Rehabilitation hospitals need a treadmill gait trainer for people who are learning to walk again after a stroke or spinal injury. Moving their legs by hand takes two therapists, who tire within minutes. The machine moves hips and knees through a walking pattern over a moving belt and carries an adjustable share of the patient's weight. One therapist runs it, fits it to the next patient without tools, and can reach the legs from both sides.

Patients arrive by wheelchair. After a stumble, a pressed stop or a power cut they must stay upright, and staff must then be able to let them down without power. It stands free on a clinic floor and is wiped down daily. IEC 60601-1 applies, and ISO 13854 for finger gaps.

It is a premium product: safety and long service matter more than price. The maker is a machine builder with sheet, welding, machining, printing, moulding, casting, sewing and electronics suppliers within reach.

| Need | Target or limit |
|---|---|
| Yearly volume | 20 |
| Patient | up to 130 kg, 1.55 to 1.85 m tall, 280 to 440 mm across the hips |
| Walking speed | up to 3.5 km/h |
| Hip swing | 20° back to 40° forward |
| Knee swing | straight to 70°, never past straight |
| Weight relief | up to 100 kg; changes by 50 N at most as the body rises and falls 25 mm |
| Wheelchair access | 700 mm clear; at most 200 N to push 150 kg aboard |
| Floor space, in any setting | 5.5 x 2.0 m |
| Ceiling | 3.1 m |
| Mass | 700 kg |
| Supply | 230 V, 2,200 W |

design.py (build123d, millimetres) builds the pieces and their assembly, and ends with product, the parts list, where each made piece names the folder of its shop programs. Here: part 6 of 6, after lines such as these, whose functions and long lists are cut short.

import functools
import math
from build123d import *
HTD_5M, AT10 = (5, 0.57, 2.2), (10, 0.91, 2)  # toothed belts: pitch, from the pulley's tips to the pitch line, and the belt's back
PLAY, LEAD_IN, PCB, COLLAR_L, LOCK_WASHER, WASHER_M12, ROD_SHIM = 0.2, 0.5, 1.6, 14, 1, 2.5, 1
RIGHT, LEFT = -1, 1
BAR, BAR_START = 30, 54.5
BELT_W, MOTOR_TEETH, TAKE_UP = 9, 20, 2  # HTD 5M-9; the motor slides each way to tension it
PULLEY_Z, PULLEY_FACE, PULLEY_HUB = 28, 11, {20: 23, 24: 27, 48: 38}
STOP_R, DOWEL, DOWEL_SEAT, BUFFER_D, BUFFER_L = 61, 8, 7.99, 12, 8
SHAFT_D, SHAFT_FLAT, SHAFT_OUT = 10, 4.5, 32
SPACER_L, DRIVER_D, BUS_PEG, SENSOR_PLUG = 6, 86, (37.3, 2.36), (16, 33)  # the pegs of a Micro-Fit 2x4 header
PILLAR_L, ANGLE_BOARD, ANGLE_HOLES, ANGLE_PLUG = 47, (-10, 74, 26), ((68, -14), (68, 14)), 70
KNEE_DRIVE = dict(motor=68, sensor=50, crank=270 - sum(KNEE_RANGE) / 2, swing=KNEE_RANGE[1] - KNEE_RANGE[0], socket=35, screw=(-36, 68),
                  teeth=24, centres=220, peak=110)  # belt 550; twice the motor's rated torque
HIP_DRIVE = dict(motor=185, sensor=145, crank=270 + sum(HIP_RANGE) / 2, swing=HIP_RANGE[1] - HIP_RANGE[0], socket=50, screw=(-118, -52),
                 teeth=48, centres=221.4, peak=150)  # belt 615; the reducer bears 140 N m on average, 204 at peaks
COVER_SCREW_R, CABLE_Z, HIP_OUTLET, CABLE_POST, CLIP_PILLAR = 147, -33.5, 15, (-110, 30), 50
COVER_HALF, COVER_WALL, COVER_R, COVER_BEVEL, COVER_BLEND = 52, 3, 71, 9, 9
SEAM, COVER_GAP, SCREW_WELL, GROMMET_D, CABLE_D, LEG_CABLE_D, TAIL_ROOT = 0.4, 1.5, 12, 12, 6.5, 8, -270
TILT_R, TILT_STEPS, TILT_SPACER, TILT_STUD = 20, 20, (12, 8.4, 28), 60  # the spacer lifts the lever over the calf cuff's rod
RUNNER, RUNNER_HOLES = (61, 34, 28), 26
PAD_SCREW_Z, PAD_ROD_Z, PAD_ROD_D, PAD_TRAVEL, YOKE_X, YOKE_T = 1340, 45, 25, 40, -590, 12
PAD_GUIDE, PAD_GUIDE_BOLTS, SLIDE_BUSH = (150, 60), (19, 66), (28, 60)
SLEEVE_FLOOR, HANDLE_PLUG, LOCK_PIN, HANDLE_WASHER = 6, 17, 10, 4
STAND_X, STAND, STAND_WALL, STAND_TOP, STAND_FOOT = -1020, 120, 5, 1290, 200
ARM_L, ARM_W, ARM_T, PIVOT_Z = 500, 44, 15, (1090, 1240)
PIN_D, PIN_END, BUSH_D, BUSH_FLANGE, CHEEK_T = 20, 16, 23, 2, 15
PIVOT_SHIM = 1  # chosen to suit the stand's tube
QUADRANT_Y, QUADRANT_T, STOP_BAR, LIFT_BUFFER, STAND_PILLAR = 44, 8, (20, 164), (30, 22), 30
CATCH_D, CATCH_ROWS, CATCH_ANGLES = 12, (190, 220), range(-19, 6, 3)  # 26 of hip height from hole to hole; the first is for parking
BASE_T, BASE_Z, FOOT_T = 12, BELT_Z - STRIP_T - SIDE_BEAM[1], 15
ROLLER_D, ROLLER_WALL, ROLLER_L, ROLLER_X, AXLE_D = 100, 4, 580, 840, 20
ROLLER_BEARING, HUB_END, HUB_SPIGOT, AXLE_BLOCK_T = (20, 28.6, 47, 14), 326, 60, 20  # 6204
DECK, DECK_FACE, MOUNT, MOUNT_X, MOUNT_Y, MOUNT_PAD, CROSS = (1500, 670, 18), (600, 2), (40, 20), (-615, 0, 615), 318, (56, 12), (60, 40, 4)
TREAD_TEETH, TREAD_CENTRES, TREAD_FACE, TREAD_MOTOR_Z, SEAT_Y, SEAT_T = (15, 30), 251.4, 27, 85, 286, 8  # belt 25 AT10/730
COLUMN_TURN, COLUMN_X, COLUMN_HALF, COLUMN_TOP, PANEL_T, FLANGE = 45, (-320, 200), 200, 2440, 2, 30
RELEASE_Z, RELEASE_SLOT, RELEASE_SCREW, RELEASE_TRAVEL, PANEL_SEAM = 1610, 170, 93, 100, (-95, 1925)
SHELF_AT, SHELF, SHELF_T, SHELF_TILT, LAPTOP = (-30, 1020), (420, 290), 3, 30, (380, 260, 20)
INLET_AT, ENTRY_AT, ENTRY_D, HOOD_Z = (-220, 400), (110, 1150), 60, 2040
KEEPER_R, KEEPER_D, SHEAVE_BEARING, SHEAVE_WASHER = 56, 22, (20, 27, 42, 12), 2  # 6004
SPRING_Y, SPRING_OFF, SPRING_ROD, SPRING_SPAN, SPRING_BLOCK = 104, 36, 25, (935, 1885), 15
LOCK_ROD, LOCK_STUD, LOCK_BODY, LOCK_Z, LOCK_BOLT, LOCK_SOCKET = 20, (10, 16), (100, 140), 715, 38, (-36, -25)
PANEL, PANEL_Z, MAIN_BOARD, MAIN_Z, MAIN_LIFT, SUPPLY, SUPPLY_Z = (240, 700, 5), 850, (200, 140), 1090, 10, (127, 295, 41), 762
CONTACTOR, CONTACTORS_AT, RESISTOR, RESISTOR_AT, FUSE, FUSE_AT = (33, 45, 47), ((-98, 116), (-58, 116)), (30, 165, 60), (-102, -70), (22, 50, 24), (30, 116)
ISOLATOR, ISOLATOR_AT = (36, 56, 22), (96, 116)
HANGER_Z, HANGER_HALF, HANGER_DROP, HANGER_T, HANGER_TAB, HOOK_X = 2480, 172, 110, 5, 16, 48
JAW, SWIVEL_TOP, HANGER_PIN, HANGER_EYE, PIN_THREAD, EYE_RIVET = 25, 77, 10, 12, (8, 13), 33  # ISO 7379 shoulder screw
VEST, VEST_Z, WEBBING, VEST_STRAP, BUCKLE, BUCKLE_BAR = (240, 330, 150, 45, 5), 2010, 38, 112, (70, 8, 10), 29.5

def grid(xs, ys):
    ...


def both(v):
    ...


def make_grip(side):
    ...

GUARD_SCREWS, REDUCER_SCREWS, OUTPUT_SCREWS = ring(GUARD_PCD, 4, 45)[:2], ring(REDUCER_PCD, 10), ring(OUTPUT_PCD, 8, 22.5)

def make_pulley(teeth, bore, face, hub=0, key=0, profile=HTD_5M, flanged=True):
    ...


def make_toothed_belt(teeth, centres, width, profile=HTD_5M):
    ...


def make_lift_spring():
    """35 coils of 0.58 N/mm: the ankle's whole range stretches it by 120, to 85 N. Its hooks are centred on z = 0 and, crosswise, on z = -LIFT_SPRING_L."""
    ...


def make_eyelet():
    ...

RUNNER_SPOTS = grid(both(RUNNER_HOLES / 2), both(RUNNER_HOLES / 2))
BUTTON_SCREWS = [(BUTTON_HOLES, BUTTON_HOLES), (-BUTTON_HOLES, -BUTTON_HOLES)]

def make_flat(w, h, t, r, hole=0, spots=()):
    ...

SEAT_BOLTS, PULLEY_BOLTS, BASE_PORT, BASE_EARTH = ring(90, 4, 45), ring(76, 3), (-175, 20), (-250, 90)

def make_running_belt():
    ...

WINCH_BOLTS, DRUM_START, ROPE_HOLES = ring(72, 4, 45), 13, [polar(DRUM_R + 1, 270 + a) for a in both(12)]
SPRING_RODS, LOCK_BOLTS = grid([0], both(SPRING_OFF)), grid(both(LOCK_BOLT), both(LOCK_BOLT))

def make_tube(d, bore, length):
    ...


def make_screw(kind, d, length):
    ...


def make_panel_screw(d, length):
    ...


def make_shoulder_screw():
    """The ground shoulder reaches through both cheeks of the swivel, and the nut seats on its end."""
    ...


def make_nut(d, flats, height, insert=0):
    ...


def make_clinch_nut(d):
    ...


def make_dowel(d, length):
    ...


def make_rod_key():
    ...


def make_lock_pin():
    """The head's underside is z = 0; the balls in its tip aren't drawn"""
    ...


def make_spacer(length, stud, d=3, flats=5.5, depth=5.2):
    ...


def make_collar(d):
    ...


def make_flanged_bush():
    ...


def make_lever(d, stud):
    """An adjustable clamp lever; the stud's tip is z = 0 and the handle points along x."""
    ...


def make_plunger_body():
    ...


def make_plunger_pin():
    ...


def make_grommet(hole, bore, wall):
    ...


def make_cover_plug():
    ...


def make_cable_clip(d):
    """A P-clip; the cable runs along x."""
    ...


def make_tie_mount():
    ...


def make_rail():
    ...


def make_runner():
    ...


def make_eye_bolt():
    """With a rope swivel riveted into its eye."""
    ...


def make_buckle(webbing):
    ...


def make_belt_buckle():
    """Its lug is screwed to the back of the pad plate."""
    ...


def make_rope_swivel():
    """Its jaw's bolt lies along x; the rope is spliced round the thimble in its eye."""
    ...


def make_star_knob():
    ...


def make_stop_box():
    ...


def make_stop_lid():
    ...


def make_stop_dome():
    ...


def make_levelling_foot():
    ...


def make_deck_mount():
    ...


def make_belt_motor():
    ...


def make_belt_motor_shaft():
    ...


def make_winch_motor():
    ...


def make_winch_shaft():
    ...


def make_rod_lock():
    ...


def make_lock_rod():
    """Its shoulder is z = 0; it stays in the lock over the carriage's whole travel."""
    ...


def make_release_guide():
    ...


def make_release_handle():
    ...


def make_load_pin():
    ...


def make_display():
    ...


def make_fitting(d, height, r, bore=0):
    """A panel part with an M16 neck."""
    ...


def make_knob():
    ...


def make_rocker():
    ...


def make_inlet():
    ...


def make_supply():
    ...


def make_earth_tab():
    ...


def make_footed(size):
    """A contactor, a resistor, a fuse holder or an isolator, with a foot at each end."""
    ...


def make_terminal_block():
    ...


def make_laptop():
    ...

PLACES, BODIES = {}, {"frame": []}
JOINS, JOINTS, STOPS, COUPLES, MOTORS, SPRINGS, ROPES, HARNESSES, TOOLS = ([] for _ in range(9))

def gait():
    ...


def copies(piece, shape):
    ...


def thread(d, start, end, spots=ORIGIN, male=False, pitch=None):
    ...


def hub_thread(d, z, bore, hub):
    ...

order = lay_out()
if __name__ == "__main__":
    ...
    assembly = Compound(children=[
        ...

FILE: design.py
        *copies("Stop dowel", make_dowel(DOWEL + 0.015, 50)),  # Stop dowel
        *copies("Motor pulley", make_pulley(MOTOR_TEETH, SHAFT_D, PULLEY_FACE, PULLEY_HUB[MOTOR_TEETH])),  # Motor pulley
        *copies("Hip pulley", make_pulley(HIP_DRIVE["teeth"], SHAFT_D, PULLEY_FACE, PULLEY_HUB[HIP_DRIVE["teeth"]])),  # Hip pulley
        *copies("Hip belt", make_toothed_belt((HIP_DRIVE["teeth"], MOTOR_TEETH), HIP_DRIVE["centres"], BELT_W)),  # Hip belt
        *copies("Knee pulley", make_pulley(KNEE_DRIVE["teeth"], SHAFT_D, PULLEY_FACE, PULLEY_HUB[KNEE_DRIVE["teeth"]])),  # Knee pulley
        *copies("Knee belt", make_toothed_belt((KNEE_DRIVE["teeth"], MOTOR_TEETH), KNEE_DRIVE["centres"], BELT_W)),  # Knee belt
        *copies("Belt motor pulley", make_pulley(TREAD_TEETH[0], 16, TREAD_FACE, 32, 5, AT10, flanged=False)),  # Belt motor pulley
        *copies("Roller pulley", make_pulley(TREAD_TEETH[1], HUB_SPIGOT, TREAD_FACE, profile=AT10)),  # Roller pulley
        *copies("Drive belt", make_toothed_belt(TREAD_TEETH, TREAD_CENTRES, TREAD_FACE - 2, AT10)),  # Drive belt
        *copies("Running belt", make_running_belt()),  # Running belt
        *copies("Belt motor", make_belt_motor()),  # Belt motor
        *copies("Belt motor shaft", make_belt_motor_shaft()),  # Belt motor shaft
        *copies("Winch motor", make_winch_motor()),  # Winch motor
        *copies("Winch shaft", make_winch_shaft()),  # Winch shaft
        *copies("Rod lock", make_rod_lock()),  # Rod lock
        *copies("Lock rod", make_lock_rod()),  # Lock rod
        *copies("Load pin", make_load_pin()),  # Load pin
        *copies("Release guide", make_release_guide()),  # Release guide
        *copies("Release handle", make_release_handle()),  # Release handle
        *copies("Levelling foot", make_levelling_foot()),  # Levelling foot
        *copies("Deck mount", make_deck_mount()),  # Deck mount
        *copies("Pivot bush", make_flanged_bush()),  # Pivot bush
        *copies("Slide bush", make_tube(SLIDE_BUSH[0] + 0.04, SPRING_ROD + 0.1, SLIDE_BUSH[1])),  # Slide bush
        *copies("Collar 12", make_collar(CATCH_D)),  # Collar 12
        *copies("Collar 25", make_collar(PAD_ROD_D)),  # Collar 25
        *copies("Collar 20", make_collar(AXLE_D)),  # Collar 20
        *copies("Sling eyelet", make_eyelet()),  # Sling eyelet
        *copies("Width rail", make_rail()),  # Width rail
        *copies("Width runner", make_runner()),  # Width runner
        *copies("Short lever", make_lever(6, 16)),  # Short lever
        *copies("Cuff lever", make_lever(6, 25)),  # Cuff lever
        *copies("Long lever", make_lever(6, 40)),  # Long lever
        *copies("Large lever", make_lever(8, 40)),  # Large lever
        *copies("Handlebar lever", make_lever(8, 16)),  # Handlebar lever
        *copies("Tilt lever", make_lever(8, TILT_STUD)),  # Tilt lever
        *copies("Handlebar pin", make_lock_pin()),  # Handlebar pin
        *copies("Plunger body", make_plunger_body()),  # Plunger body
        *copies("Plunger pin", make_plunger_pin()),  # Plunger pin
        *copies("Rod key", make_rod_key()),  # Rod key
        *copies("Stop buffer", make_tube(BUFFER_D, DOWEL - 0.3, BUFFER_L)),  # Stop buffer
        *copies("Lift buffer", make_tube(LIFT_BUFFER[0], STOP_BAR[0] - 0.4, LIFT_BUFFER[1])),  # Lift buffer
        *copies("Lift spring", make_lift_spring()),  # Lift spring
        *copies("Harness buckle", make_buckle(WEBBING)),  # Harness buckle
        *copies("Belt buckle", make_belt_buckle()),  # Belt buckle
        *copies("Rope swivel", make_rope_swivel()),  # Rope swivel
        *copies("Swivel washer", make_tube(20, HANGER_PIN + 0.5, 3)),  # Swivel washer
        *copies("Hanger bush", make_tube(HANGER_EYE + 0.04, HANGER_PIN + 0.06, HANGER_T)),  # Hanger bush
        *copies("Shoulder screw", make_shoulder_screw()),  # Shoulder screw
        *copies("Eye bolt", make_eye_bolt()),  # Eye bolt
        *copies("Pad screw", make_screw("set", 12, 290)),  # Pad screw
        *copies("Star knob", make_star_knob()),  # Star knob
        *copies("Grip left", make_grip(LEFT)),  # Grip left
        *copies("Grip right", make_grip(RIGHT)),  # Grip right
        *copies("Stop box", make_stop_box()),  # Stop box
        *copies("Stop lid", make_stop_lid()),  # Stop lid
        *copies("Stop dome", make_stop_dome()),  # Stop dome
        *copies("Cable grommet", make_grommet(GROMMET_D, LEG_CABLE_D, COVER_WALL + 0.6)),  # Cable grommet
        *copies("Entry grommet", make_grommet(ENTRY_D, ENTRY_D - 8, PANEL_T)),  # Entry grommet
        *copies("Port grommet", make_grommet(50, 42, BASE_T)),  # Port grommet
        *copies("Cover plug", make_cover_plug()),  # Cover plug
        *copies("Cable clip", make_cable_clip(CABLE_D)),  # Cable clip
        *copies("Leg cable clip", make_cable_clip(LEG_CABLE_D)),  # Leg cable clip
        *copies("Tie mount", make_tie_mount()),  # Tie mount
        *copies("Motor spacer", make_spacer(SPACER_L, 12)),  # Motor spacer
        *copies("Sensor pillar", make_spacer(PILLAR_L, 6)),  # Sensor pillar
        *copies("Clip pillar", make_spacer(CLIP_PILLAR, 10, 5, 8, 10)),  # Clip pillar
        *copies("Stand pillar", make_spacer(STAND_PILLAR, 10, 5, 8, 10)),  # Stand pillar
        *copies("Board spacer", make_spacer(MAIN_LIFT, 5)),  # Board spacer
        *copies("Display", make_display()),  # Display
        *copies("Reset switch", make_rocker()),  # Reset switch
        *copies("Knob encoder", make_fitting(24, 4, 1, 6.1)),  # Knob encoder
        *copies("Knob", make_knob()),  # Knob
        *copies("Status lamp", make_fitting(56, 26, 20)),  # Status lamp
        *copies("Key switch", make_fitting(28, 14, 4, 8)),  # Key switch
        *copies("USB socket", make_fitting(26, 6, 2)),  # USB socket
        *copies("Panel nut", make_nut(16, 19, 3)),  # Panel nut
        *copies("Mains inlet", make_inlet()),  # Mains inlet
        *copies("Power supply", make_supply()),  # Power supply
        *copies("Contactor", make_footed(CONTACTOR)),  # Contactor
        *copies("Brake resistor", make_footed(RESISTOR)),  # Brake resistor
        *copies("Main fuse", make_footed(FUSE)),  # Main fuse
        *copies("USB isolator", make_footed(ISOLATOR)),  # USB isolator
        *copies("Terminal block", make_terminal_block()),  # Terminal block
        *copies("Laptop", make_laptop()),  # Laptop
        *copies("Laptop screen", make_flat(LAPTOP[0] - 24, LAPTOP[1] - 30, 0.6, 2)),  # Laptop screen
        *copies("Earth screw", make_screw("button", 5, 10)),  # Earth screw
        *copies("Serrated washer M5", make_tube(10, 5.3, LOCK_WASHER)),  # Serrated washer M5
        *copies("Panel screw M4x8", make_panel_screw(4, 8)),  # Panel screw M4x8
        *copies("Panel screw M5x10", make_panel_screw(5, 10)),  # Panel screw M5x10
        *copies("Earth tab", make_earth_tab()),  # Earth tab
        *copies("Lock nut M5", make_nut(5, 8, 4.7, 1.5)),  # Lock nut M5
        *copies("Lock nut M8", make_nut(8, 13, 6.8, 2.4)),  # Lock nut M8
        *copies("Lock nut M12", make_nut(12, 18, 10.8, 3.6)),  # Lock nut M12
        *copies("Jam nut M16", make_nut(16, 24, 8)),  # Jam nut M16
        *copies("Washer M12", make_tube(24, 13, WASHER_M12)),  # Washer M12
        *copies("Clinch nut M3", make_clinch_nut(3)),  # Clinch nut M3
        *copies("Clinch nut M4", make_clinch_nut(4)),  # Clinch nut M4
        *copies("Rod shim", make_tube(22, 10.2, ROD_SHIM)),  # Rod shim
        *copies("Sheave washer", make_tube(26, AXLE_D + PLAY, SHEAVE_WASHER)),  # Sheave washer
        *copies("Pivot shim", make_tube(28, PIN_D + PLAY, PIVOT_SHIM)),  # Pivot shim
        *copies("Wide washer M8", make_tube(24, 8.4, 2)),  # Wide washer M8
        *copies("Thick washer M8", make_tube(21, 8.4, HANDLE_WASHER)),  # Thick washer M8
        *copies("Button screw M3x8", make_screw("button", 3, 8)),  # Button screw M3x8
        *copies("Button screw M3x10", make_screw("button", 3, 10)),  # Button screw M3x10
        *copies("Button screw M4x8", make_screw("button", 4, 8)),  # Button screw M4x8
        *copies("Button screw M5x10", make_screw("button", 5, 10)),  # Button screw M5x10
        *copies("Button screw M5x12", make_screw("button", 5, 12)),  # Button screw M5x12
        *copies("Button screw M6x20", make_screw("button", 6, 20)),  # Button screw M6x20
        *copies("Button screw M8x50", make_screw("button", 8, 50)),  # Button screw M8x50
        *copies("Cap screw M3x6", make_screw("cap", 3, 6)),  # Cap screw M3x6
        *copies("Cap screw M4x8", make_screw("cap", 4, 8)),  # Cap screw M4x8
        *copies("Cap screw M4x12", make_screw("cap", 4, 12)),  # Cap screw M4x12
        *copies("Cap screw M4x20", make_screw("cap", 4, 20)),  # Cap screw M4x20
        *copies("Cap screw M4x30", make_screw("cap", 4, 30)),  # Cap screw M4x30
        *copies("Cap screw M5x10", make_screw("cap", 5, 10)),  # Cap screw M5x10
        *copies("Cap screw M5x14", make_screw("cap", 5, 14)),  # Cap screw M5x14
        *copies("Cap screw M5x16", make_screw("cap", 5, 16)),  # Cap screw M5x16
        *copies("Cap screw M5x20", make_screw("cap", 5, 20)),  # Cap screw M5x20
        *copies("Cap screw M5x30", make_screw("cap", 5, 30)),  # Cap screw M5x30
        *copies("Cap screw M5x35", make_screw("cap", 5, 35)),  # Cap screw M5x35
        *copies("Cap screw M5x50", make_screw("cap", 5, 50)),  # Cap screw M5x50
        *copies("Cap screw M6x20", make_screw("cap", 6, 20)),  # Cap screw M6x20
        *copies("Cap screw M6x25", make_screw("cap", 6, 25)),  # Cap screw M6x25
        *copies("Cap screw M6x45", make_screw("cap", 6, 45)),  # Cap screw M6x45
        *copies("Cap screw M8x12", make_screw("cap", 8, 12)),  # Cap screw M8x12
        *copies("Cap screw M8x16", make_screw("cap", 8, 16)),  # Cap screw M8x16
        *copies("Cap screw M8x25", make_screw("cap", 8, 25)),  # Cap screw M8x25
        *copies("Cap screw M8x35", make_screw("cap", 8, 35)),  # Cap screw M8x35
        *copies("Cap screw M8x40", make_screw("cap", 8, 40)),  # Cap screw M8x40
        *copies("Cap screw M8x60", make_screw("cap", 8, 60)),  # Cap screw M8x60
        *copies("Cap screw M8x70", make_screw("cap", 8, 70)),  # Cap screw M8x70
        *copies("Cap screw M8x80", make_screw("cap", 8, 80)),  # Cap screw M8x80
        *copies("Cap screw M10x30", make_screw("cap", 10, 30)),  # Cap screw M10x30
        *copies("Cap screw M12x30", make_screw("cap", 12, 30)),  # Cap screw M12x30
        *copies("Dowel 4x12", make_dowel(4, 12)),  # Dowel 4x12
        *copies("Dowel 5x12", make_dowel(5, 12)),  # Dowel 5x12
        *copies("Dowel 6x24", make_dowel(6, 24)),  # Dowel 6x24
        *copies("Dowel 8x20", make_dowel(8, 20)),  # Dowel 8x20
        *copies("Dowel 8x80", make_dowel(8, 80)),  # Dowel 8x80
        *copies("Dowel 10x30", make_dowel(10, 30)),  # Dowel 10x30
        *copies("Hex bolt M12x120", make_screw("hex", 12, 120)),  # Hex bolt M12x120
        *copies("Set screw M4x6", make_screw("set", 4, 6)),  # Set screw M4x6
        *copies("Set screw M6x8", make_screw("set", 6, 8)),  # Set screw M6x8
        *copies("Sunk screw M5x10", make_screw("sunk", 5, 10)),  # Sunk screw M5x10
        *copies("Sunk screw M5x16", make_screw("sunk", 5, 16)),  # Sunk screw M5x16
        *copies("Sunk screw M5x20", make_screw("sunk", 5, 20)),  # Sunk screw M5x20
        *copies("Sunk screw M6x20", make_screw("sunk", 6, 20)),  # Sunk screw M6x20
    ])
    product = {
        "name": "Treadmill gait trainer with robotic legs",
        "yearly": 20,
        "pieces": {
            "Base plate": {"folder": "base_plate", "material": "mild steel S235", "finish": "#eceae6 paint"},
            "Base rib": {"folder": "base_rib", "material": "mild steel S235", "finish": "#eceae6 paint"},
            "Cross rib": {"folder": "cross_rib", "material": "mild steel S235", "finish": "#eceae6 paint"},
            "Mount pad": {"folder": "mount_pad", "material": "mild steel S235", "finish": "#eceae6 paint"},
            "Side beam": {"folder": "side_beam", "material": "mild steel S235", "finish": "#eceae6 paint"},
            "Cross member": {"folder": "cross_member", "material": "mild steel S235", "finish": "#eceae6 paint"},
            "Foot bar": {"folder": "foot_bar", "material": "mild steel S235", "finish": "#eceae6 paint"},
            "Axle fork": {"folder": "axle_fork", "material": "mild steel S235", "finish": "#eceae6 paint"},
            "Motor seat": {"folder": "motor_seat", "material": "mild steel S235", "finish": "#eceae6 paint"},
            "Drive guard": {"folder": "drive_guard", "material": "steel DC01", "finish": "#eceae6 paint"},
            "Drive guard end": {"folder": "drive_guard_end", "material": "steel DC01", "finish": "#eceae6 paint"},
            "Belt pan": {"folder": "belt_pan", "material": "PA12", "finish": "#16161a plastic"},
            "Deck": {"folder": "deck", "material": "plywood", "finish": "#3a2a20 paint"},
            "Deck face": {"folder": "deck_face", "material": "phenolic laminate", "finish": "#3a2a20 plastic"},
            "Roller tube": {"folder": "roller_tube", "material": "mild steel S235", "finish": "zinc steel"},
            "Roller hub": {"folder": "roller_hub", "material": "mild steel S235", "finish": "zinc steel"},
            "Roller axle": {"folder": "roller_axle", "material": "steel C45", "finish": "zinc steel"},
            "Roller sleeve": {"folder": "roller_sleeve", "material": "aluminium 6061-T6", "finish": "aluminium"},
            "Axle spacer": {"folder": "axle_spacer", "material": "aluminium 6061-T6", "finish": "aluminium"},
            "End cover": {"folder": "end_cover", "material": "structural steel S355", "finish": "#eceae6 paint"},
            "Side strip left": {"folder": "side_strip_left", "material": "aluminium 5052-H32", "finish": "#dfe3ea paint"},
            "Side strip right": {"folder": "side_strip_right", "material": "aluminium 5052-H32", "finish": "#dfe3ea paint"},
            "Post socket": {"folder": "post_socket", "material": "aluminium 6061-T6", "finish": "#eceae6 paint"},
            "Ramp": {"folder": "ramp", "material": "aluminium 5052-H32", "finish": "#8d9096 paint"},
            "Ramp side": {"folder": "ramp_side", "material": "aluminium 5052-H32", "finish": "#8d9096 paint"},
            "Ramp rib": {"folder": "ramp_rib", "material": "aluminium 5052-H32", "finish": "#8d9096 paint"},
            "Ramp tread": {"folder": "ramp_tread", "material": "rubber", "finish": "black rubber"},
            "Mast foot": {"folder": "mast_foot", "material": "mild steel S235", "finish": "#eceae6 paint"},
            "Mast": {"folder": "mast", "material": "mild steel S235", "finish": "#eceae6 paint"},
            "Spring lug": {"folder": "spring_lug", "material": "mild steel S235", "finish": "#eceae6 paint"},
            "Lock bracket": {"folder": "lock_bracket", "material": "mild steel S235", "finish": "#eceae6 paint"},
            "Winch lug": {"folder": "winch_lug", "material": "mild steel S235", "finish": "#eceae6 paint"},
            "Boom": {"folder": "boom", "material": "mild steel S235", "finish": "#eceae6 paint"},
            "Pin seat": {"folder": "pin_seat", "material": "mild steel S235", "finish": "#eceae6 paint"},
            "Mast sleeve": {"folder": "mast_sleeve", "material": "mild steel S235", "finish": "#eceae6 paint"},
            "Boom gusset": {"folder": "boom_gusset", "material": "mild steel S235", "finish": "#eceae6 paint"},
            "Boom packer": {"folder": "boom_packer", "material": "mild steel S235", "finish": "#eceae6 paint"},
            "Fork shim": {"folder": "fork_shim", "material": "galvanised steel DX51D", "finish": "zinc steel"},
            "Sheave hood": {"folder": "sheave_hood", "material": "mild steel S235", "finish": "#eceae6 paint"},
            "Rope guide": {"folder": "rope_guide", "material": "mild steel S235", "finish": "#eceae6 paint"},
            "Rope bush": {"folder": "rope_bush", "material": "brass C360", "finish": "brass"},
            "Boom cover": {"folder": "boom_cover", "material": "steel DC01", "finish": "#eceae6 paint"},
            "Spring carriage": {"folder": "spring_carriage", "material": "aluminium 6061-T6", "finish": "aluminium"},
            "Spring rod": {"folder": "spring_rod", "material": "hardened shaft steel", "finish": "steel"},
            "Spring sleeve": {"folder": "spring_sleeve", "material": "acetal (POM)", "finish": "white plastic"},
            "Relief spring": {"folder": "relief_spring", "material": "spring steel", "finish": "blackened steel"},
            "Float spring": {"folder": "float_spring", "material": "spring steel", "finish": "blackened steel"},
            "Sheave": {"folder": "sheave", "material": "aluminium 6061-T6", "finish": "aluminium"},
            "Carriage pin": {"folder": "carriage_pin", "material": "stainless steel 303", "finish": "stainless steel"},
            "Boom pin": {"folder": "boom_pin", "material": "stainless steel 303", "finish": "stainless steel"},
            "Sheave spacer": {"folder": "sheave_spacer", "material": "aluminium 6061-T6", "finish": "aluminium"},
            "Drum": {"folder": "drum", "material": "aluminium 6061-T6", "finish": "aluminium"},
            "Rope keeper": {"folder": "rope_keeper", "material": "acetal (POM)", "finish": "white plastic"},
            "Pointer": {"folder": "pointer", "material": "stainless steel 304", "finish": "stainless steel"},
            "Hanger yoke": {"folder": "hanger_yoke", "material": "stainless steel 304", "finish": "stainless steel"},
            "Hanger arm": {"folder": "hanger_arm", "material": "stainless steel 304", "finish": "stainless steel"},
            "Hanger loop": {"folder": "hanger_loop", "material": "fabric", "finish": "#141418 fabric"},
            "Harness strap": {"folder": "harness_strap", "material": "fabric", "finish": "#141418 fabric"},
            "Harness vest": {"folder": "harness_vest", "material": "fabric", "finish": "#141418 fabric"},
            "Vest strap": {"folder": "vest_strap", "material": "fabric", "finish": "#141418 fabric"},
            "Groin strap": {"folder": "groin_strap", "material": "fabric", "finish": "#141418 fabric"},
            "Groin pad": {"folder": "groin_pad", "material": "fabric", "finish": "#141418 fabric"},
            "Electrics panel": {"folder": "electrics_panel", "material": "mild steel S235", "finish": "zinc steel"},
            "Column front": {"folder": "column_front", "material": "steel DC01", "finish": "#eceae6 paint"},
            "Column back": {"folder": "column_back", "material": "steel DC01", "finish": "#eceae6 paint"},
            "Winch hood": {"folder": "winch_hood", "material": "steel DC01", "finish": "#eceae6 paint"},
            "Scale panel": {"folder": "scale_panel", "material": "steel DC01", "finish": "#eceae6 paint"},
            "Column door": {"folder": "column_door", "material": "steel DC01", "finish": "#eceae6 paint"},
            "Column roof": {"folder": "column_roof", "material": "steel DC01", "finish": "#eceae6 paint"},
            "Shelf": {"folder": "shelf", "material": "steel DC01", "finish": "#eceae6 paint"},
            "Stand foot": {"folder": "stand_foot", "material": "mild steel S235", "finish": "#eceae6 paint"},
            "Stand": {"folder": "stand", "material": "mild steel S235", "finish": "#eceae6 paint"},
            "Stand cap": {"folder": "stand_cap", "material": "steel DC01", "finish": "#eceae6 paint"},
            "Stop quadrant": {"folder": "stop_quadrant", "material": "mild steel S235", "finish": "#eceae6 paint"},
            "Stop bar": {"folder": "stop_bar", "material": "structural steel S355", "finish": "#eceae6 paint"},
            "Catch rod": {"folder": "catch_rod", "material": "hardened shaft steel", "finish": "steel"},
            "Pivot pin": {"folder": "pivot_pin", "material": "stainless steel 303", "finish": "stainless steel"},
            "Parallel arm": {"folder": "parallel_arm", "material": "aluminium 6061-T6", "finish": "aluminium"},
            "Cheek": {"folder": "cheek", "material": "aluminium 6061-T6", "finish": "aluminium"},
            "Crossbeam": {"folder": "crossbeam", "material": "aluminium 6061-T6", "finish": "aluminium"},
            "Back post": {"folder": "back_post", "material": "aluminium 6061-T6", "finish": "aluminium"},
            "Rope block": {"folder": "rope_block", "material": "aluminium 6061-T6", "finish": "aluminium"},
            "Hip bracket": {"folder": "hip_bracket", "material": "aluminium 6061-T6", "finish": "aluminium"},
            "Pad rod": {"folder": "pad_rod", "material": "hardened shaft steel", "finish": "chrome"},
            "Pad guide": {"folder": "pad_guide", "material": "aluminium 6061-T6", "finish": "aluminium"},
            "Pad yoke": {"folder": "pad_yoke", "material": "aluminium 6061-T6", "finish": "aluminium"},
            "Back pad plate": {"folder": "back_pad_plate", "material": "aluminium 6061-T6", "finish": "#1a1a1e paint"},
            "Back pad foam": {"folder": "back_pad_foam", "material": "foam", "finish": "grey foam"},
            "Back pad cover": {"folder": "back_pad_cover", "material": "fabric", "finish": "#141418 fabric"},
            "Back strap": {"folder": "back_strap", "material": "fabric", "finish": "#232326 fabric"},
            "Strap plate": {"folder": "strap_plate", "material": "stainless steel 304", "finish": "stainless steel"},
            "Head pad arm": {"folder": "head_pad_arm", "material": "aluminium 6061-T6", "finish": "aluminium"},
            "Head pad plate": {"folder": "head_pad_plate", "material": "aluminium 6061-T6", "finish": "#1a1a1e paint"},
            "Head pad foam": {"folder": "head_pad_foam", "material": "foam", "finish": "grey foam"},
            "Head pad cover": {"folder": "head_pad_cover", "material": "fabric", "finish": "#141418 fabric"},
            "Hip pad post": {"folder": "hip_pad_post", "material": "aluminium 6061-T6", "finish": "aluminium"},
            "Hip pad plate": {"folder": "hip_pad_plate", "material": "aluminium 6061-T6", "finish": "#1a1a1e paint"},

            "Hip pad foam": {"folder": "hip_pad_foam", "material": "foam", "finish": "grey foam"},
            "Hip pad cover": {"folder": "hip_pad_cover", "material": "fabric", "finish": "#141418 fabric"},
            "Side gusset": {"folder": "side_gusset", "material": "aluminium 6061-T6", "finish": "aluminium"},
            "Corner block": {"folder": "corner_block", "material": "aluminium 6061-T6", "finish": "aluminium"},
            "Side arm": {"folder": "side_arm", "material": "aluminium 6061-T6", "finish": "aluminium"},
            "Handlebar left": {"folder": "handlebar_left", "material": "stainless steel 304", "finish": "stainless steel"},
            "Handlebar right": {"folder": "handlebar_right", "material": "stainless steel 304", "finish": "stainless steel"},
            "Arm core": {"folder": "arm_core", "material": "aluminium 6061-T6", "finish": "aluminium"},
            "Handlebar core": {"folder": "handlebar_core", "material": "stainless steel 304", "finish": "stainless steel"},
            "Handlebar plug": {"folder": "handlebar_plug", "material": "stainless steel 304", "finish": "stainless steel"},
            "Button sleeve": {"folder": "button_sleeve", "material": "stainless steel 304", "finish": "stainless steel"},
            "Button plate": {"folder": "button_plate", "material": "aluminium 6061-T6", "finish": "#1a1a1e paint"},
            "Hip plate": {"folder": "hip_plate", "material": "aluminium 6061-T6", "finish": "aluminium"},
            "Knee plate": {"folder": "knee_plate", "material": "aluminium 6061-T6", "finish": "aluminium"},
            "Crank": {"folder": "crank", "material": "alloy steel 42CrMo4", "finish": "nickel"},
            "Magnet seat": {"folder": "magnet_seat", "material": "aluminium 6061-T6", "finish": "aluminium"},
            "Guard ring": {"folder": "guard_ring", "material": "PA12", "finish": "#26262c paint"},
            "Motor cup": {"folder": "motor_cup", "material": "aluminium 6061-T6", "finish": "aluminium"},
            "Motor cap": {"folder": "motor_cap", "material": "aluminium 6061-T6", "finish": "aluminium"},
            "Rotor shaft": {"folder": "rotor_shaft", "material": "stainless steel 303", "finish": "stainless steel"},
            "Thigh bar": {"folder": "thigh_bar", "material": "aluminium 6061-T6", "finish": "aluminium"},
            "Shank bar": {"folder": "shank_bar", "material": "aluminium 6061-T6", "finish": "aluminium"},
            "Thigh channel": {"folder": "thigh_channel", "material": "aluminium 6061-T6", "finish": "aluminium"},
            "Shank slider": {"folder": "shank_slider", "material": "aluminium 6061-T6", "finish": "aluminium"},
            "Slider lid": {"folder": "slider_lid", "material": "stainless steel 304", "finish": "stainless steel"},
            "Rod block": {"folder": "rod_block", "material": "aluminium 6061-T6", "finish": "aluminium"},
            "Cuff rod": {"folder": "cuff_rod", "material": "steel C45", "finish": "chrome"},
            "Cuff block": {"folder": "cuff_block", "material": "aluminium 6061-T6", "finish": "aluminium"},
            "Cuff slide": {"folder": "cuff_slide", "material": "aluminium 6061-T6", "finish": "aluminium"},
            "Calf shell": {"folder": "calf_shell", "material": "PA12", "finish": "#16161a plastic"},
            "Calf wrap": {"folder": "calf_wrap", "material": "fabric", "finish": "#141418 fabric"},
            "Calf strap": {"folder": "calf_strap", "material": "fabric", "finish": "#232326 fabric"},
            "Thigh shell": {"folder": "thigh_shell", "material": "PA12", "finish": "#16161a plastic"},
            "Thigh wrap": {"folder": "thigh_wrap", "material": "fabric", "finish": "#141418 fabric"},
            "Thigh strap": {"folder": "thigh_strap", "material": "fabric", "finish": "#232326 fabric"},
            "Lifter arm": {"folder": "lifter_arm", "material": "aluminium 6061-T6", "finish": "aluminium"},
            "Lifter link": {"folder": "lifter_link", "material": "aluminium 6061-T6", "finish": "aluminium"},
            "Tilt spacer": {"folder": "tilt_spacer", "material": "aluminium 6061-T6", "finish": "aluminium"},
            "Lifter bar": {"folder": "lifter_bar", "material": "structural steel S355", "finish": "#1a1a1e paint"},
            "Foot sling": {"folder": "foot_sling", "material": "fabric", "finish": "#141418 fabric"},
            "Thigh cover outer left": {"folder": "thigh_cover_outer_left", "material": "PA12", "finish": "#f1efec paint"},
            "Thigh cover outer right": {"folder": "thigh_cover_outer_right", "material": "PA12", "finish": "#f1efec paint"},
            "Thigh cover inner left": {"folder": "thigh_cover_inner_left", "material": "PA12", "finish": "#f1efec paint"},
            "Thigh cover inner right": {"folder": "thigh_cover_inner_right", "material": "PA12", "finish": "#f1efec paint"},
            "Hip cover outer left": {"folder": "hip_cover_outer_left", "material": "PA12", "finish": "#f1efec paint"},
            "Hip cover outer right": {"folder": "hip_cover_outer_right", "material": "PA12", "finish": "#f1efec paint"},
            "Hip cover inner left": {"folder": "hip_cover_inner_left", "material": "PA12", "finish": "#f1efec paint"},
            "Hip cover inner right": {"folder": "hip_cover_inner_right", "material": "PA12", "finish": "#f1efec paint"},
            "Driver board": {"folder": "driver_board", "material": "FR4", "finish": "green plastic"},
            "Angle board": {"folder": "angle_board", "material": "FR4", "finish": "green plastic"},
            "Main board": {"folder": "main_board", "material": "FR4", "finish": "green plastic"},
            "Stator": {"bought": "frameless brushless motor 69 x 10, 48 V 400 W, 0.66 N m", "finish": "copper", "material": "steel", "grams": 175},
            "Rotor": {"bought": "frameless brushless motor 69 x 10, 48 V 400 W, 0.66 N m", "finish": "blackened steel", "material": "steel", "grams": 55},
            "Reducer case": {"bought": "strain wave reducer unit size 25, 100:1, high-torque series, 140 N m average, 204 peak, with input shaft and crossed roller output bearing", "finish": "blackened steel", "material": "steel", "grams": 980},
            "Flexspline": {"bought": "strain wave reducer unit size 25, 100:1, high-torque series, 140 N m average, 204 peak, with input shaft and crossed roller output bearing", "finish": "steel", "material": "steel", "grams": 340, "threads": thread(8, -BAR / 2, 11 - BAR / 2, OUTPUT_SCREWS)},
            "Wave generator": {"bought": "strain wave reducer unit size 25, 100:1, high-torque series, 140 N m average, 204 peak, with input shaft and crossed roller output bearing", "finish": "steel", "material": "steel", "grams": 180},
            "Motor bearing outer": {"bought": "BEARING 6900"},
            "Motor bearing inner": {"bought": "BEARING 6900"},
            "Roller bearing outer": {"bought": "BEARING 6204"},
            "Roller bearing inner": {"bought": "BEARING 6204"},
            "Sheave bearing outer": {"bought": "BEARING 6004"},
            "Sheave bearing inner": {"bought": "BEARING 6004"},
            "Limit magnet": {"bought": "MAGNET 6x4"},
            "Encoder magnet": {"bought": "neodymium magnet 6 x 4, magnetised across its diameter", "finish": "chrome", "material": "steel", "grams": 0.85},
            "Wave washer": {"bought": "split wave washer for a 22 bore, free height 2, 30 N at 1", "finish": "blackened steel", "material": "spring steel", "grams": 0.3},
            "Lead bush": {"bought": "ribbed nylon lead bush 10 x 7", "finish": "#16161a plastic", "material": "PA6", "grams": 0.2},
            "Stop dowel": {"bought": "hardened dowel pin ISO 8734 8 m6 x 50", "finish": "steel", "material": "steel", "grams": 20},
            "Motor pulley": {"bought": "timing pulley HTD 20-5M-09, bore 10", "finish": "aluminium", "material": "aluminium 6061-T6", "grams": 30, "threads": hub_thread(4, PULLEY_FACE + 5.5, SHAFT_D, PULLEY_HUB[MOTOR_TEETH])},
            "Hip pulley": {"bought": "timing pulley HTD 48-5M-09, bore 10", "finish": "aluminium", "material": "aluminium 6061-T6", "grams": 165, "threads": hub_thread(4, PULLEY_FACE + 5.5, SHAFT_D, PULLEY_HUB[HIP_DRIVE["teeth"]])},
            "Hip belt": {"bought": "timing belt HTD 615-5M-9", "finish": "black rubber", "material": "rubber", "grams": 22},
            "Knee pulley": {"bought": "timing pulley HTD 24-5M-09, bore 10", "finish": "aluminium", "material": "aluminium 6061-T6", "grams": 43, "threads": hub_thread(4, PULLEY_FACE + 5.5, SHAFT_D, PULLEY_HUB[KNEE_DRIVE["teeth"]])},
            "Knee belt": {"bought": "timing belt HTD 550-5M-9", "finish": "black rubber", "material": "rubber", "grams": 20},
            "Belt motor pulley": {"bought": "timing pulley AT10, 15 teeth, for a 25 mm belt, without flanges, bore 16 with keyway", "finish": "steel", "material": "steel", "grams": 310, "threads": hub_thread(4, TREAD_FACE + 5.5, 20.6, 32)},
            "Roller pulley": {"bought": "timing pulley AT10, 30 teeth, for a 25 mm belt, with two flanges, bore 60", "finish": "steel", "material": "steel", "grams": 825},
            "Drive belt": {"bought": "timing belt 25 AT10/730, endless, polyurethane with steel cords", "finish": "black rubber", "material": "rubber PU", "grams": 115},
            "Running belt": {"bought": "endless ribbed treadmill belt 564 x 3620, with polyester back", "finish": "#2c2d31 plastic", "material": "rubber", "grams": 13800},
            "Belt motor": {"bought": "servo gearmotor 230 V 750 W, planetary 6:1, with encoder, built-in drive and two-channel safe stop 1, inputs 12 to 24 V", "finish": "#1a1a1e paint", "material": "steel", "grams": 5200, "threads": thread(6, 0, -14, SEAT_BOLTS)},
            "Belt motor shaft": {"bought": "servo gearmotor 230 V 750 W, planetary 6:1, with encoder, built-in drive and two-channel safe stop 1, inputs 12 to 24 V", "finish": "steel", "material": "steel", "grams": 100},
            "Winch motor": {"bought": "hoist hypoid gear motor 48 V 200 W, 120:1, 65 N m at 25 rpm, 85 % efficient, back-drives from 6 N m, with spring brake, cable release, lowering governor, encoder, limit switches and built-in drive", "finish": "#3d5a80 paint", "material": "aluminium A380", "grams": 4600, "threads": thread(6, 0, -14, WINCH_BOLTS)},
            "Winch shaft": {"bought": "hoist hypoid gear motor 48 V 200 W, 120:1, 65 N m at 25 rpm, 85 % efficient, back-drives from 6 N m, with spring brake, cable release, lowering governor, encoder, limit switches and built-in drive", "finish": "steel", "material": "steel", "grams": 300},
            "Rod lock": {"bought": "spring-applied rod lock with its 20 mm rod, holds 6 kN, closes in 30 ms, released by 48 V 30 W", "finish": "blackened steel", "material": "steel", "grams": 7500, "threads": thread(8, 0, -20, LOCK_BOLTS)},
            "Lock rod": {"bought": "spring-applied rod lock with its 20 mm rod, holds 6 kN, closes in 30 ms, released by 48 V 30 W", "finish": "chrome", "material": "steel", "grams": 1930, "threads": thread(LOCK_STUD[0], 0, LOCK_STUD[1], male=True)},
            "Load pin": {"bought": "load pin 20 mm, two bridges of 5 kN, 3.3 V", "finish": "stainless steel", "material": "stainless steel 304", "grams": 520},
            "Release guide": {"bought": "slide control for a Bowden cable, with return spring and plug-in handle", "finish": "#16161a plastic", "material": "PA6", "grams": 90, "threads": thread(4, -PANEL_T, -12, grid([0], both(RELEASE_SCREW)))},
            "Release handle": {"bought": "slide control for a Bowden cable, with return spring and plug-in handle", "finish": "grey plastic", "material": "PA6", "grams": 12},
            "Levelling foot": {"bought": "levelling foot M16, 80 mm pad", "finish": "zinc steel", "material": "steel", "grams": 480, "threads": thread(16, 32, BASE_Z + 12, male=True)},
            "Deck mount": {"bought": "anti-vibration mount 40 x 20, M8 stud and socket", "finish": "black rubber", "material": "rubber", "grams": 60, "threads": thread(8, 0, -12, male=True) + thread(8, MOUNT[1], MOUNT[1] - 10)},
            "Pivot bush": {"bought": "flanged plain bush 20 x 23 x 12", "finish": "bronze", "material": "phosphor bronze", "grams": 15},
            "Slide bush": {"bought": "PTFE-lined plain bush 25 x 28 x 60", "finish": "bronze", "material": "phosphor bronze", "grams": 62},
            "Collar 12": {"bought": "set collar 12 x 24 x 14", "finish": "blackened steel", "material": "steel", "grams": 36, "threads": hub_thread(6, COLLAR_L / 2, CATCH_D, CATCH_D + 12)},
            "Collar 25": {"bought": "set collar 25 x 37 x 14", "finish": "blackened steel", "material": "steel", "grams": 63, "threads": hub_thread(6, COLLAR_L / 2, PAD_ROD_D, PAD_ROD_D + 12)},
            "Collar 20": {"bought": "set collar 20 x 32 x 14", "finish": "blackened steel", "material": "steel", "grams": 52, "threads": hub_thread(6, COLLAR_L / 2, AXLE_D, AXLE_D + 12)},
            "Sling eyelet": {"bought": "brass eyelet 5 mm with washer", "finish": "brass", "material": "brass C260", "grams": 0.7},
            "Width rail": {"bought": "linear guide size 15, rail 220 with runner", "finish": "steel", "material": "steel", "grams": 320},
            "Width runner": {"bought": "linear guide size 15, rail 220 with runner", "finish": "steel", "material": "steel", "grams": 180, "threads": thread(4, RUNNER[2], RUNNER[2] - 6.5, RUNNER_SPOTS)},
            "Short lever": {"bought": "adjustable clamp lever with screw M6 x 16", "finish": "chrome", "material": "zinc", "grams": 42, "threads": thread(6, 16, 0, male=True)},
            "Cuff lever": {"bought": "adjustable clamp lever with screw M6 x 25", "finish": "chrome", "material": "zinc", "grams": 44, "threads": thread(6, 25, 0, male=True)},
            "Long lever": {"bought": "adjustable clamp lever with screw M6 x 40", "finish": "chrome", "material": "zinc", "grams": 48, "threads": thread(6, 40, 0, male=True)},
            "Large lever": {"bought": "adjustable clamp lever with screw M8 x 40", "finish": "#1a1a1e paint", "material": "zinc", "grams": 85, "threads": thread(8, 40, 0, male=True)},
            "Handlebar lever": {"bought": "adjustable clamp lever with screw M8 x 16", "finish": "#1a1a1e paint", "material": "zinc", "grams": 76, "threads": thread(8, 16, 0, male=True)},
            "Tilt lever": {"bought": "adjustable clamp lever with screw M8 x 60", "finish": "#1a1a1e paint", "material": "zinc", "grams": 92, "threads": thread(8, TILT_STUD, 0, male=True)},
            "Handlebar pin": {"bought": "ball lock pin 10 x 50 with knob", "finish": "blackened steel", "material": "steel", "grams": 55},
            "Plunger body": {"bought": "sprung index plunger M10, pin 6", "finish": "stainless steel", "material": "steel", "grams": 14, "threads": thread(10, 0, -11, male=True)},
            "Plunger pin": {"bought": "sprung index plunger M10, pin 6", "finish": "#16161a plastic", "material": "steel", "grams": 14},
            "Rod key": {"bought": "parallel key DIN 6885 A 5 x 5 x 28", "finish": "steel", "material": "steel", "grams": 5},
            "Stop buffer": {"bought": "polyurethane buffer sleeve 8 x 12 x 8", "finish": "#16161a plastic", "material": "TPU", "grams": 1},
            "Lift buffer": {"bought": "polyurethane buffer sleeve 20 x 30 x 22", "finish": "#16161a plastic", "material": "TPU", "grams": 10},
            "Lift spring": {"bought": "extension spring 2 x 22 x 106, 35 coils, crossed hooks", "finish": "blackened steel", "material": "spring steel", "grams": 56},
            "Harness buckle": {"bought": "adjustable quick-release harness buckle for 38 mm webbing, 9 kN", "finish": "#1a1a1e paint", "material": "aluminium 6061-T6", "grams": 70},
            "Belt buckle": {"bought": "adjustable quick-release buckle for 50 mm webbing, with anchor lug", "finish": "#1a1a1e paint", "material": "aluminium 6061-T6", "grams": 120},
            "Rope swivel": {"bought": "jaw and eye swivel for a 10 mm pin, with thimble, 6 kN working load", "finish": "stainless steel", "material": "stainless steel 316", "grams": 140},
            "Swivel washer": {"bought": "nylon washer 10.5 x 20 x 3", "finish": "white plastic", "material": "PA6", "grams": 1},
            "Hanger bush": {"bought": "PTFE-lined plain bush 10 x 12 x 5", "finish": "bronze", "material": "phosphor bronze", "grams": 1.4},
            "Shoulder screw": {"bought": "shoulder screw ISO 7379 10 x 25, M8, class 12.9", "finish": "blackened steel", "material": "steel", "grams": 30, "threads": thread(PIN_THREAD[0], -JAW, -JAW - PIN_THREAD[1], male=True)},
            "Eye bolt": {"bought": "eye bolt M10 with captive rope swivel and thimble, 4 kN working load", "finish": "zinc steel", "material": "steel", "grams": 260, "threads": thread(10, 0, -17, male=True)},
            "Pad screw": {"bought": "ROD M12x290"},
            "Star knob": {"bought": "star knob DIN 6336, 63 mm, steel hub M12", "finish": "#16161a plastic", "material": "bakelite", "grams": 90, "threads": thread(12, 0, 20) + hub_thread(4, 9, 12, 26)},
            "Grip left": {"bought": "foam rubber handlebar grip 30 x 38, closed end, left", "finish": "black rubber", "material": "rubber", "grams": 70},
            "Grip right": {"bought": "foam rubber handlebar grip 30 x 38, closed end, right", "finish": "black rubber", "material": "rubber", "grams": 70},
            "Stop box": {"bought": "palm emergency stop switch, 94 mm dome, latching, 2 NC, 24 V 3 A", "finish": "#16161a plastic", "material": "PC", "grams": 160, "threads": thread(4, 0, 10, BUTTON_SCREWS)},
            "Stop lid": {"bought": "palm emergency stop switch, 94 mm dome, latching, 2 NC, 24 V 3 A", "finish": "#e6b800 plastic", "material": "PC", "grams": 90},
            "Stop dome": {"bought": "palm emergency stop switch, 94 mm dome, latching, 2 NC, 24 V 3 A", "finish": "#d9261c plastic", "material": "PC", "grams": 70},
            "Cable grommet": {"bought": "strain relief grommet 12 x 8", "finish": "black rubber", "material": "rubber", "grams": 1},
            "Entry grommet": {"bought": "open grommet 60", "finish": "black rubber", "material": "rubber", "grams": 8},
            "Port grommet": {"bought": "open grommet 50 for 12 mm plate", "finish": "black rubber", "material": "rubber", "grams": 12},
            "Cover plug": {"bought": "hole plug 12", "finish": "black rubber", "material": "rubber", "grams": 0.7},
            "Cable clip": {"bought": "P-clip 6.5 mm", "finish": "#16161a plastic", "material": "PA6", "grams": 1},
            "Leg cable clip": {"bought": "P-clip 8 mm", "finish": "#16161a plastic", "material": "PA6", "grams": 1},
            "Tie mount": {"bought": "self-adhesive cable tie mount 20 x 20", "finish": "white plastic", "material": "PA6", "grams": 1},
            "Motor spacer": {"bought": "hex spacer M3 x 6, male and female", "finish": "brass", "material": "brass C360", "grams": 2, "threads": thread(3, 0, -12, male=True) + thread(3, SPACER_L, SPACER_L - 5.2)},
            "Sensor pillar": {"bought": "hex spacer M3 x 47, male and female", "finish": "brass", "material": "brass C360", "grams": 10, "threads": thread(3, 0, -6, male=True) + thread(3, PILLAR_L, PILLAR_L - 5.2)},
            "Clip pillar": {"bought": "hex spacer M5 x 50, male and female", "finish": "brass", "material": "brass C360", "grams": 22, "threads": thread(5, 0, -10, male=True) + thread(5, CLIP_PILLAR, CLIP_PILLAR - 10)},
            "Stand pillar": {"bought": "hex spacer M5 x 30, male and female", "finish": "brass", "material": "brass C360", "grams": 14, "threads": thread(5, 0, -10, male=True) + thread(5, STAND_PILLAR, STAND_PILLAR - 10)},
            "Board spacer": {"bought": "hex spacer M3 x 10, male and female", "finish": "brass", "material": "brass C360", "grams": 2, "threads": thread(3, 0, -5, male=True) + thread(3, MAIN_LIFT, MAIN_LIFT - 5.2)},
            "Display": {"bought": "backlit LCD module, I2C, 12 V 1 W", "finish": "#3fa9f5 plastic", "material": "PC", "grams": 110},
            "Reset switch": {"bought": "snap-in rocker switch 21 x 15, momentary, 24 V 3 A", "finish": "#16161a plastic", "material": "PA6", "grams": 5},
            "Knob encoder": {"bought": "panel rotary encoder 3.3 V with detents and 58 mm knob", "finish": "#16161a plastic", "material": "zinc", "grams": 30, "threads": thread(16, 0, -26, male=True, pitch=1)},
            "Knob": {"bought": "panel rotary encoder 3.3 V with detents and 58 mm knob", "finish": "#16161a plastic", "material": "ABS", "grams": 40},
            "Status lamp": {"bought": "LED dome indicator 12 V 0.3 W", "finish": "white plastic", "material": "PC", "grams": 45, "threads": thread(16, 0, -26, male=True, pitch=1)},
            "Key switch": {"bought": "key switch 16 mm, 24 V 1 A", "finish": "chrome", "material": "zinc", "grams": 45, "threads": thread(16, 0, -26, male=True, pitch=1)},
            "USB socket": {"bought": "USB-C panel coupler 5 V", "finish": "#16161a plastic", "material": "PA6", "grams": 12, "threads": thread(16, 0, -26, male=True, pitch=1)},
            "Panel nut": {"bought": "panel nut M16 x 1", "finish": "zinc steel", "material": "steel", "grams": 3, "threads": thread(16, 0, 3, pitch=1)},
            "Mains inlet": {"bought": "IEC C20 inlet 230 V with medical filter and 10 A two-pole breaker switch", "finish": "#16161a plastic", "material": "PA6 V0", "grams": 190},
            "Power supply": {"bought": "medical power supply 230 V to 48 V 2000 W, isolated, with fuse, fan and current limit", "finish": "aluminium", "material": "aluminium 6061-T6", "grams": 1950},
            "Contactor": {"bought": "sealed DC contactor 40 A, coil 12 V 3 W", "finish": "#16161a plastic", "material": "PA6 V0", "grams": 160},
            "Brake resistor": {"bought": "aluminium-clad braking resistor 4.7 ohm 200 W, with thermal cut-out", "finish": "#c8a040 paint", "material": "aluminium 6061-T6", "grams": 520},
            "Main fuse": {"bought": "covered fuse holder with bolt-down fuse 58 V 30 A, slow", "finish": "#16161a plastic", "material": "PA6 V0", "grams": 45},
            "USB isolator": {"bought": "medical USB isolator 5 V, 5 kV, two means of patient protection to IEC 60601-1", "finish": "grey plastic", "material": "PC V0", "grams": 45},
            "Terminal block": {"bought": "covered distribution terminal block, 3 poles of 4 ways, 230 V 20 A", "finish": "grey plastic", "material": "PA6 V0", "grams": 70},
            "Laptop": {"bought": "laptop 17 inch, 19 V 65 W", "finish": "#1c2233 plastic", "material": "ABS", "grams": 2300},
            "Laptop screen": {"bought": "laptop 17 inch, 19 V 65 W", "finish": "#d5f0fb plastic", "material": "glass", "grams": 200},
            "Earth screw": {"bought": "ISO7380 M5x10"},
            "Serrated washer M5": {"bought": "serrated lock washer DIN 6798 M5", "finish": "zinc steel", "material": "steel", "grams": 0.3},
            "Panel screw M4x8": {"bought": "button screw M4 x 8 with captive serrated washer", "finish": "blackened steel", "material": "steel", "grams": 1.3, "threads": thread(4, 0, LOCK_WASHER - 8, male=True)},
            "Panel screw M5x10": {"bought": "button screw M5 x 10 with captive serrated washer", "finish": "blackened steel", "material": "steel", "grams": 2.6, "threads": thread(5, 0, LOCK_WASHER - 10, male=True)},
            "Earth tab": {"bought": "earth tab 6.3 x 0.8, angled, for M5", "finish": "brass", "material": "brass C260", "grams": 1},
            "Lock nut M5": {"bought": "ISO7040 M5"},
            "Lock nut M8": {"bought": "ISO7040 M8"},
            "Lock nut M12": {"bought": "ISO7040 M12"},
            "Jam nut M16": {"bought": "ISO4035 M16"},
            "Washer M12": {"bought": "ISO7089 M12"},
            "Clinch nut M3": {"bought": "CLINCH M3"},
            "Clinch nut M4": {"bought": "CLINCH M4"},
            "Rod shim": {"bought": "shim washer DIN 988 10 x 22, 0.5 to 1.5 as needed", "finish": "steel", "material": "steel", "grams": 2},
            "Sheave washer": {"bought": "support washer 20 x 26 x 2", "finish": "steel", "material": "steel", "grams": 3},
            "Pivot shim": {"bought": "shim washer DIN 988 20 x 28, 0.3 to 1.5 as needed", "finish": "steel", "material": "steel", "grams": 2},
            "Wide washer M8": {"bought": "wide washer ISO 7093 M8", "finish": "zinc steel", "material": "steel", "grams": 6},
            "Thick washer M8": {"bought": "thick washer DIN 7349 M8", "finish": "zinc steel", "material": "steel", "grams": 9},
            "Button screw M3x8": {"bought": "ISO7380 M3x8"},
            "Button screw M3x10": {"bought": "ISO7380 M3x10"},
            "Button screw M4x8": {"bought": "ISO7380 M4x8"},
            "Button screw M5x10": {"bought": "ISO7380 M5x10"},
            "Button screw M5x12": {"bought": "ISO7380 M5x12"},
            "Button screw M6x20": {"bought": "ISO7380 M6x20"},
            "Button screw M8x50": {"bought": "ISO7380 M8x50"},
            "Cap screw M3x6": {"bought": "ISO4762 M3x6", "finish": "blackened steel"},
            "Cap screw M4x8": {"bought": "ISO4762 M4x8", "finish": "blackened steel"},
            "Cap screw M4x12": {"bought": "ISO4762 M4x12", "finish": "blackened steel"},
            "Cap screw M4x20": {"bought": "ISO4762 M4x20", "finish": "blackened steel"},
            "Cap screw M4x30": {"bought": "ISO4762 M4x30", "finish": "blackened steel"},
            "Cap screw M5x10": {"bought": "ISO4762 M5x10", "finish": "blackened steel"},
            "Cap screw M5x14": {"bought": "ISO4762 M5x14", "finish": "blackened steel"},
            "Cap screw M5x16": {"bought": "ISO4762 M5x16", "finish": "blackened steel"},
            "Cap screw M5x20": {"bought": "ISO4762 M5x20", "finish": "blackened steel"},
            "Cap screw M5x30": {"bought": "ISO4762 M5x30", "finish": "blackened steel"},
            "Cap screw M5x35": {"bought": "ISO4762 M5x35", "finish": "blackened steel"},
            "Cap screw M5x50": {"bought": "ISO4762 M5x50", "finish": "blackened steel"},
            "Cap screw M6x20": {"bought": "ISO4762 M6x20", "finish": "blackened steel"},
            "Cap screw M6x25": {"bought": "ISO4762 M6x25", "finish": "blackened steel"},
            "Cap screw M6x45": {"bought": "ISO4762 M6x45", "finish": "blackened steel"},
            "Cap screw M8x12": {"bought": "ISO4762 M8x12", "finish": "blackened steel"},
            "Cap screw M8x16": {"bought": "ISO4762 M8x16", "finish": "blackened steel"},
            "Cap screw M8x25": {"bought": "ISO4762 M8x25", "finish": "blackened steel"},
            "Cap screw M8x35": {"bought": "ISO4762 M8x35", "finish": "blackened steel"},
            "Cap screw M8x40": {"bought": "ISO4762 M8x40", "finish": "blackened steel"},
            "Cap screw M8x60": {"bought": "ISO4762 M8x60", "finish": "blackened steel"},
            "Cap screw M8x70": {"bought": "socket cap screw M8 x 70, threaded to the head", "finish": "blackened steel", "material": "steel", "grams": 29, "threads": thread(8, 0, -70, male=True)},
            "Cap screw M8x80": {"bought": "ISO4762 M8x80", "finish": "blackened steel"},
            "Cap screw M10x30": {"bought": "ISO4762 M10x30", "finish": "blackened steel"},
            "Cap screw M12x30": {"bought": "ISO4762 M12x30", "finish": "blackened steel"},
            "Dowel 4x12": {"bought": "ISO2338 4x12"},
            "Dowel 5x12": {"bought": "ISO2338 5x12"},
            "Dowel 6x24": {"bought": "ISO2338 6x24"},
            "Dowel 8x20": {"bought": "ISO2338 8x20"},
            "Dowel 8x80": {"bought": "ISO2338 8x80"},
            "Dowel 10x30": {"bought": "ISO2338 10x30"},
            "Hex bolt M12x120": {"bought": "ISO4017 M12x120"},
            "Set screw M4x6": {"bought": "ISO4026 M4x6"},
            "Set screw M6x8": {"bought": "ISO4026 M6x8"},
            "Sunk screw M5x10": {"bought": "ISO10642 M5x10"},
            "Sunk screw M5x16": {"bought": "ISO10642 M5x16"},
            "Sunk screw M5x20": {"bought": "ISO10642 M5x20"},
            "Sunk screw M6x20": {"bought": "ISO10642 M6x20"},
        },
        "bodies": BODIES,
        "joins": JOINS,
        "joints": JOINTS,
        "stops": STOPS,
        "loops": [{"between": ["upper arms", "pelvis"], "at": [STAND_X + ARM_L, 0, PIVOT_Z[1]], "axis": [0, 1, 0]}],
        "couples": COUPLES,
        "drives": MOTORS,
        "tools": TOOLS,
        "springs": SPRINGS,
        # These are bolted up first, the cheeks with their bores in line; then the dowel holes are reamed through, and the pieces stay a marked set
        "tolerances": {"together": [["Side gusset", "Crossbeam"], ["Side gusset", "Side arm"], ["Side gusset", "Arm core"], ["Side arm", "Arm core"], ["Crossbeam", "Cheek"], ["Hip plate", "Hip bracket"]]},
        # Supply rails
        #   230 V, 10 A: inlet with filter and breaker, terminal block, then the power supply (supply mains) and the belt servo (belt harness).
        #     Base plate, electrics panel, column back and door each have an earth lead; the other sheets are earthed by serrated washers.
        #     The controller keeps power supply and belt servo together under 2,200 W at the inlet.
        #   48 V, 30 A and 42 A for seconds: power supply, main fuse, main board (fuse, drive supply), all in 6 mm2. Behind two contactors in series this is
        #     the drive bus, with a fuse for each cable. Above 52 V the braking resistor takes what the legs give back, up to 575 W (braking).
        #     On Reset a relay on the main board charges the bus through 10 ohm, before the contactors close.
        #   12 V, 1 A and 3.3 V, 0.1 A: made on the main board for contactor and relay coils, lamp, display and load pin; each driver board makes its own.
        # Loads and inputs
        #   Hip and knee motors, 9 A a phase: each on its driver board (phases); drive bus and CAN come by the leg and knee cables. A leg takes 17.4 A with both
        #     joints at their rating and 29 A at both peaks, on three cores and contacts a pole, behind a plug-in 20 A fuse.
        #   Dynamic brakes, 32 A: one on each driver board, fed by its motor's own voltage. It shorts the phases through 0.5 ohm whenever the bridge is off or the
        #     drive bus is under 43 V, so at any stop, fault or power cut. The driver limits the speed towards each hard stop to what this brake can stop before it.
        #   Motor encoders: on the driver boards. Joint encoders and travel switches: on the angle boards (sensor).
        #   Winches, 5 A, with their brakes and limit switches: built-in drives on the drive bus and CAN (mast harness).
        #   Belt servo: CAN, and two safe stop inputs, each through a safety relay whose coil lies across a contactor's. Whatever drops the contactors
        #     brakes the belt and then cuts its torque, and it stays so until Reset (belt harness).
        #   Rod lock, 0.63 A: from the drive bus, through a 1 A fuse, both safety relays and the precharge relay's break contacts (belt harness).
        #     While the controller keeps that relay in, the drives work with the lock shut.
        #   CAN, 500 kbit/s: a star of screened twisted pairs under 3 m, terminated at its middle.
        #   Stop buttons: two contacts each, in series with the key switch and the contactors' coils (stop cables, coils).
        #   Load pin, display, knob, lamp, key and reset switch: each to its socket on the main board.
        #   Laptop: through the medical USB isolator, so that its ground never meets the 48 V return, which floats (inner USB, isolated USB).
        "cables": ROPES,
        "harnesses": HARNESSES,
        "order": order,
        "show": gait(),
        "carries": [{"on": ["Hanger arm-1", "Hanger arm-2"], "newtons": 1300}, {"on": ["Deck-1"], "newtons": 1300}],
        "spec": {"grams": 550000, "volts": 230, "watts": 2200},
    }
